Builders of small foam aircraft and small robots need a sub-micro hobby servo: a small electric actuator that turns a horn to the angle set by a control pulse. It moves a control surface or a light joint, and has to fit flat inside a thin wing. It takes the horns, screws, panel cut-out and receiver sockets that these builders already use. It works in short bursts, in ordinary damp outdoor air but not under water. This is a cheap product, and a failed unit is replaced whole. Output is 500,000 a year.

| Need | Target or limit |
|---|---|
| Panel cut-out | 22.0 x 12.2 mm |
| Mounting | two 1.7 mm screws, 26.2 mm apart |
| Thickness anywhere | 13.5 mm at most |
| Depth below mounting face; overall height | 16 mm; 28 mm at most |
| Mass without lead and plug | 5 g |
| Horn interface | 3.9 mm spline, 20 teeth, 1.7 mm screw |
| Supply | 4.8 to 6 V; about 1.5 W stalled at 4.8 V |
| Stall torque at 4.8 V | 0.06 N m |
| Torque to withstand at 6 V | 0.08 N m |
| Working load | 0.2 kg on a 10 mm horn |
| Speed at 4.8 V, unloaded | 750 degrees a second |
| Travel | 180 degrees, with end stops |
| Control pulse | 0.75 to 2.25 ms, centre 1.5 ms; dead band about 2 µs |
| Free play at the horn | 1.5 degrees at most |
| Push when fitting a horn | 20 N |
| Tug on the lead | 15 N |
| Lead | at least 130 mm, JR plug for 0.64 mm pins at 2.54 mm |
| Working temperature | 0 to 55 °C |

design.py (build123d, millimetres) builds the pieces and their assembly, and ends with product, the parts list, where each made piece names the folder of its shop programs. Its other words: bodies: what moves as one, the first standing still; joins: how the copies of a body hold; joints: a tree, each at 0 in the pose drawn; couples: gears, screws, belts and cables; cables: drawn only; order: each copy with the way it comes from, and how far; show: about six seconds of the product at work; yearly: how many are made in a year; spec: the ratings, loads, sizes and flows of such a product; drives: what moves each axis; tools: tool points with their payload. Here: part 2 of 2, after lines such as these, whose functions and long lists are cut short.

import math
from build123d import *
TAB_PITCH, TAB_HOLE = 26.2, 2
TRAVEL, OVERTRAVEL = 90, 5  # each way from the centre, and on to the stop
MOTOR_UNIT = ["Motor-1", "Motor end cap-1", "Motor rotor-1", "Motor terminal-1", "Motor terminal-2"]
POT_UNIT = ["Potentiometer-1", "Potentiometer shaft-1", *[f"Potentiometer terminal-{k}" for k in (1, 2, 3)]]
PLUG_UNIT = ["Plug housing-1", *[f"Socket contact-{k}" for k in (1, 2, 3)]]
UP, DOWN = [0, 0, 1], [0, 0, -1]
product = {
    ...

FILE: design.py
    "order": [
        {"put": ["Middle case-1"]},
        {"put": POT_UNIT, "from": DOWN, "travel": 20},
        {"group": "motor", "steps": [{"put": MOTOR_UNIT}, {"put": ["Motor pinion-1"], "from": UP, "travel": 4}]},
        {"put": ["@motor"], "from": DOWN, "travel": 15},
        {"put": ["Gear pin-1"], "from": UP, "travel": 10},
        {"put": ["First gear-1"], "from": UP, "travel": 10},
        {"put": ["Second gear-1"], "from": UP, "travel": 10},
        {"put": ["Third gear-1"], "from": UP, "travel": 10},
        {"put": ["Output gear-1"], "from": UP, "travel": 10},  # pressed home while an anvil in the open bay backs the sensor's shaft
        {"put": ["Top cover-1"], "from": UP, "travel": 18},
        {"put": ["Control board-1"], "from": DOWN, "travel": 8},
        {"put": ["Bottom cover-1"], "from": DOWN, "travel": 10},
        {"put": ["Label-1"], "from": [0, -1, 0], "travel": 5},
        {"put": ["Label-2"], "from": [0, 1, 0], "travel": 5},
        {"put": ["Inspection sticker-1"], "from": [-1, 0, 0], "travel": 8},
        {"put": PLUG_UNIT, "from": UP, "travel": 10},
    ],
    "show": [
        {"move": {"output": TRAVEL}, "seconds": 1.2},
        {"move": {"output": -TRAVEL}, "seconds": 2},
        {"move": {"output": TRAVEL / 2}, "seconds": 1.2},
        {"move": {"output": -TRAVEL / 3}, "seconds": 0.9},
        {"move": {"output": 0}, "seconds": 0.7},
    ],
    "spec": {"grams": 5, "volts": 4.8, "watts": 1.5, "mates": [["Top cover-1", f"holes {TAB_PITCH}"]], "loads": [{"joint": "output", "newton_metres": 0.08}]},
}
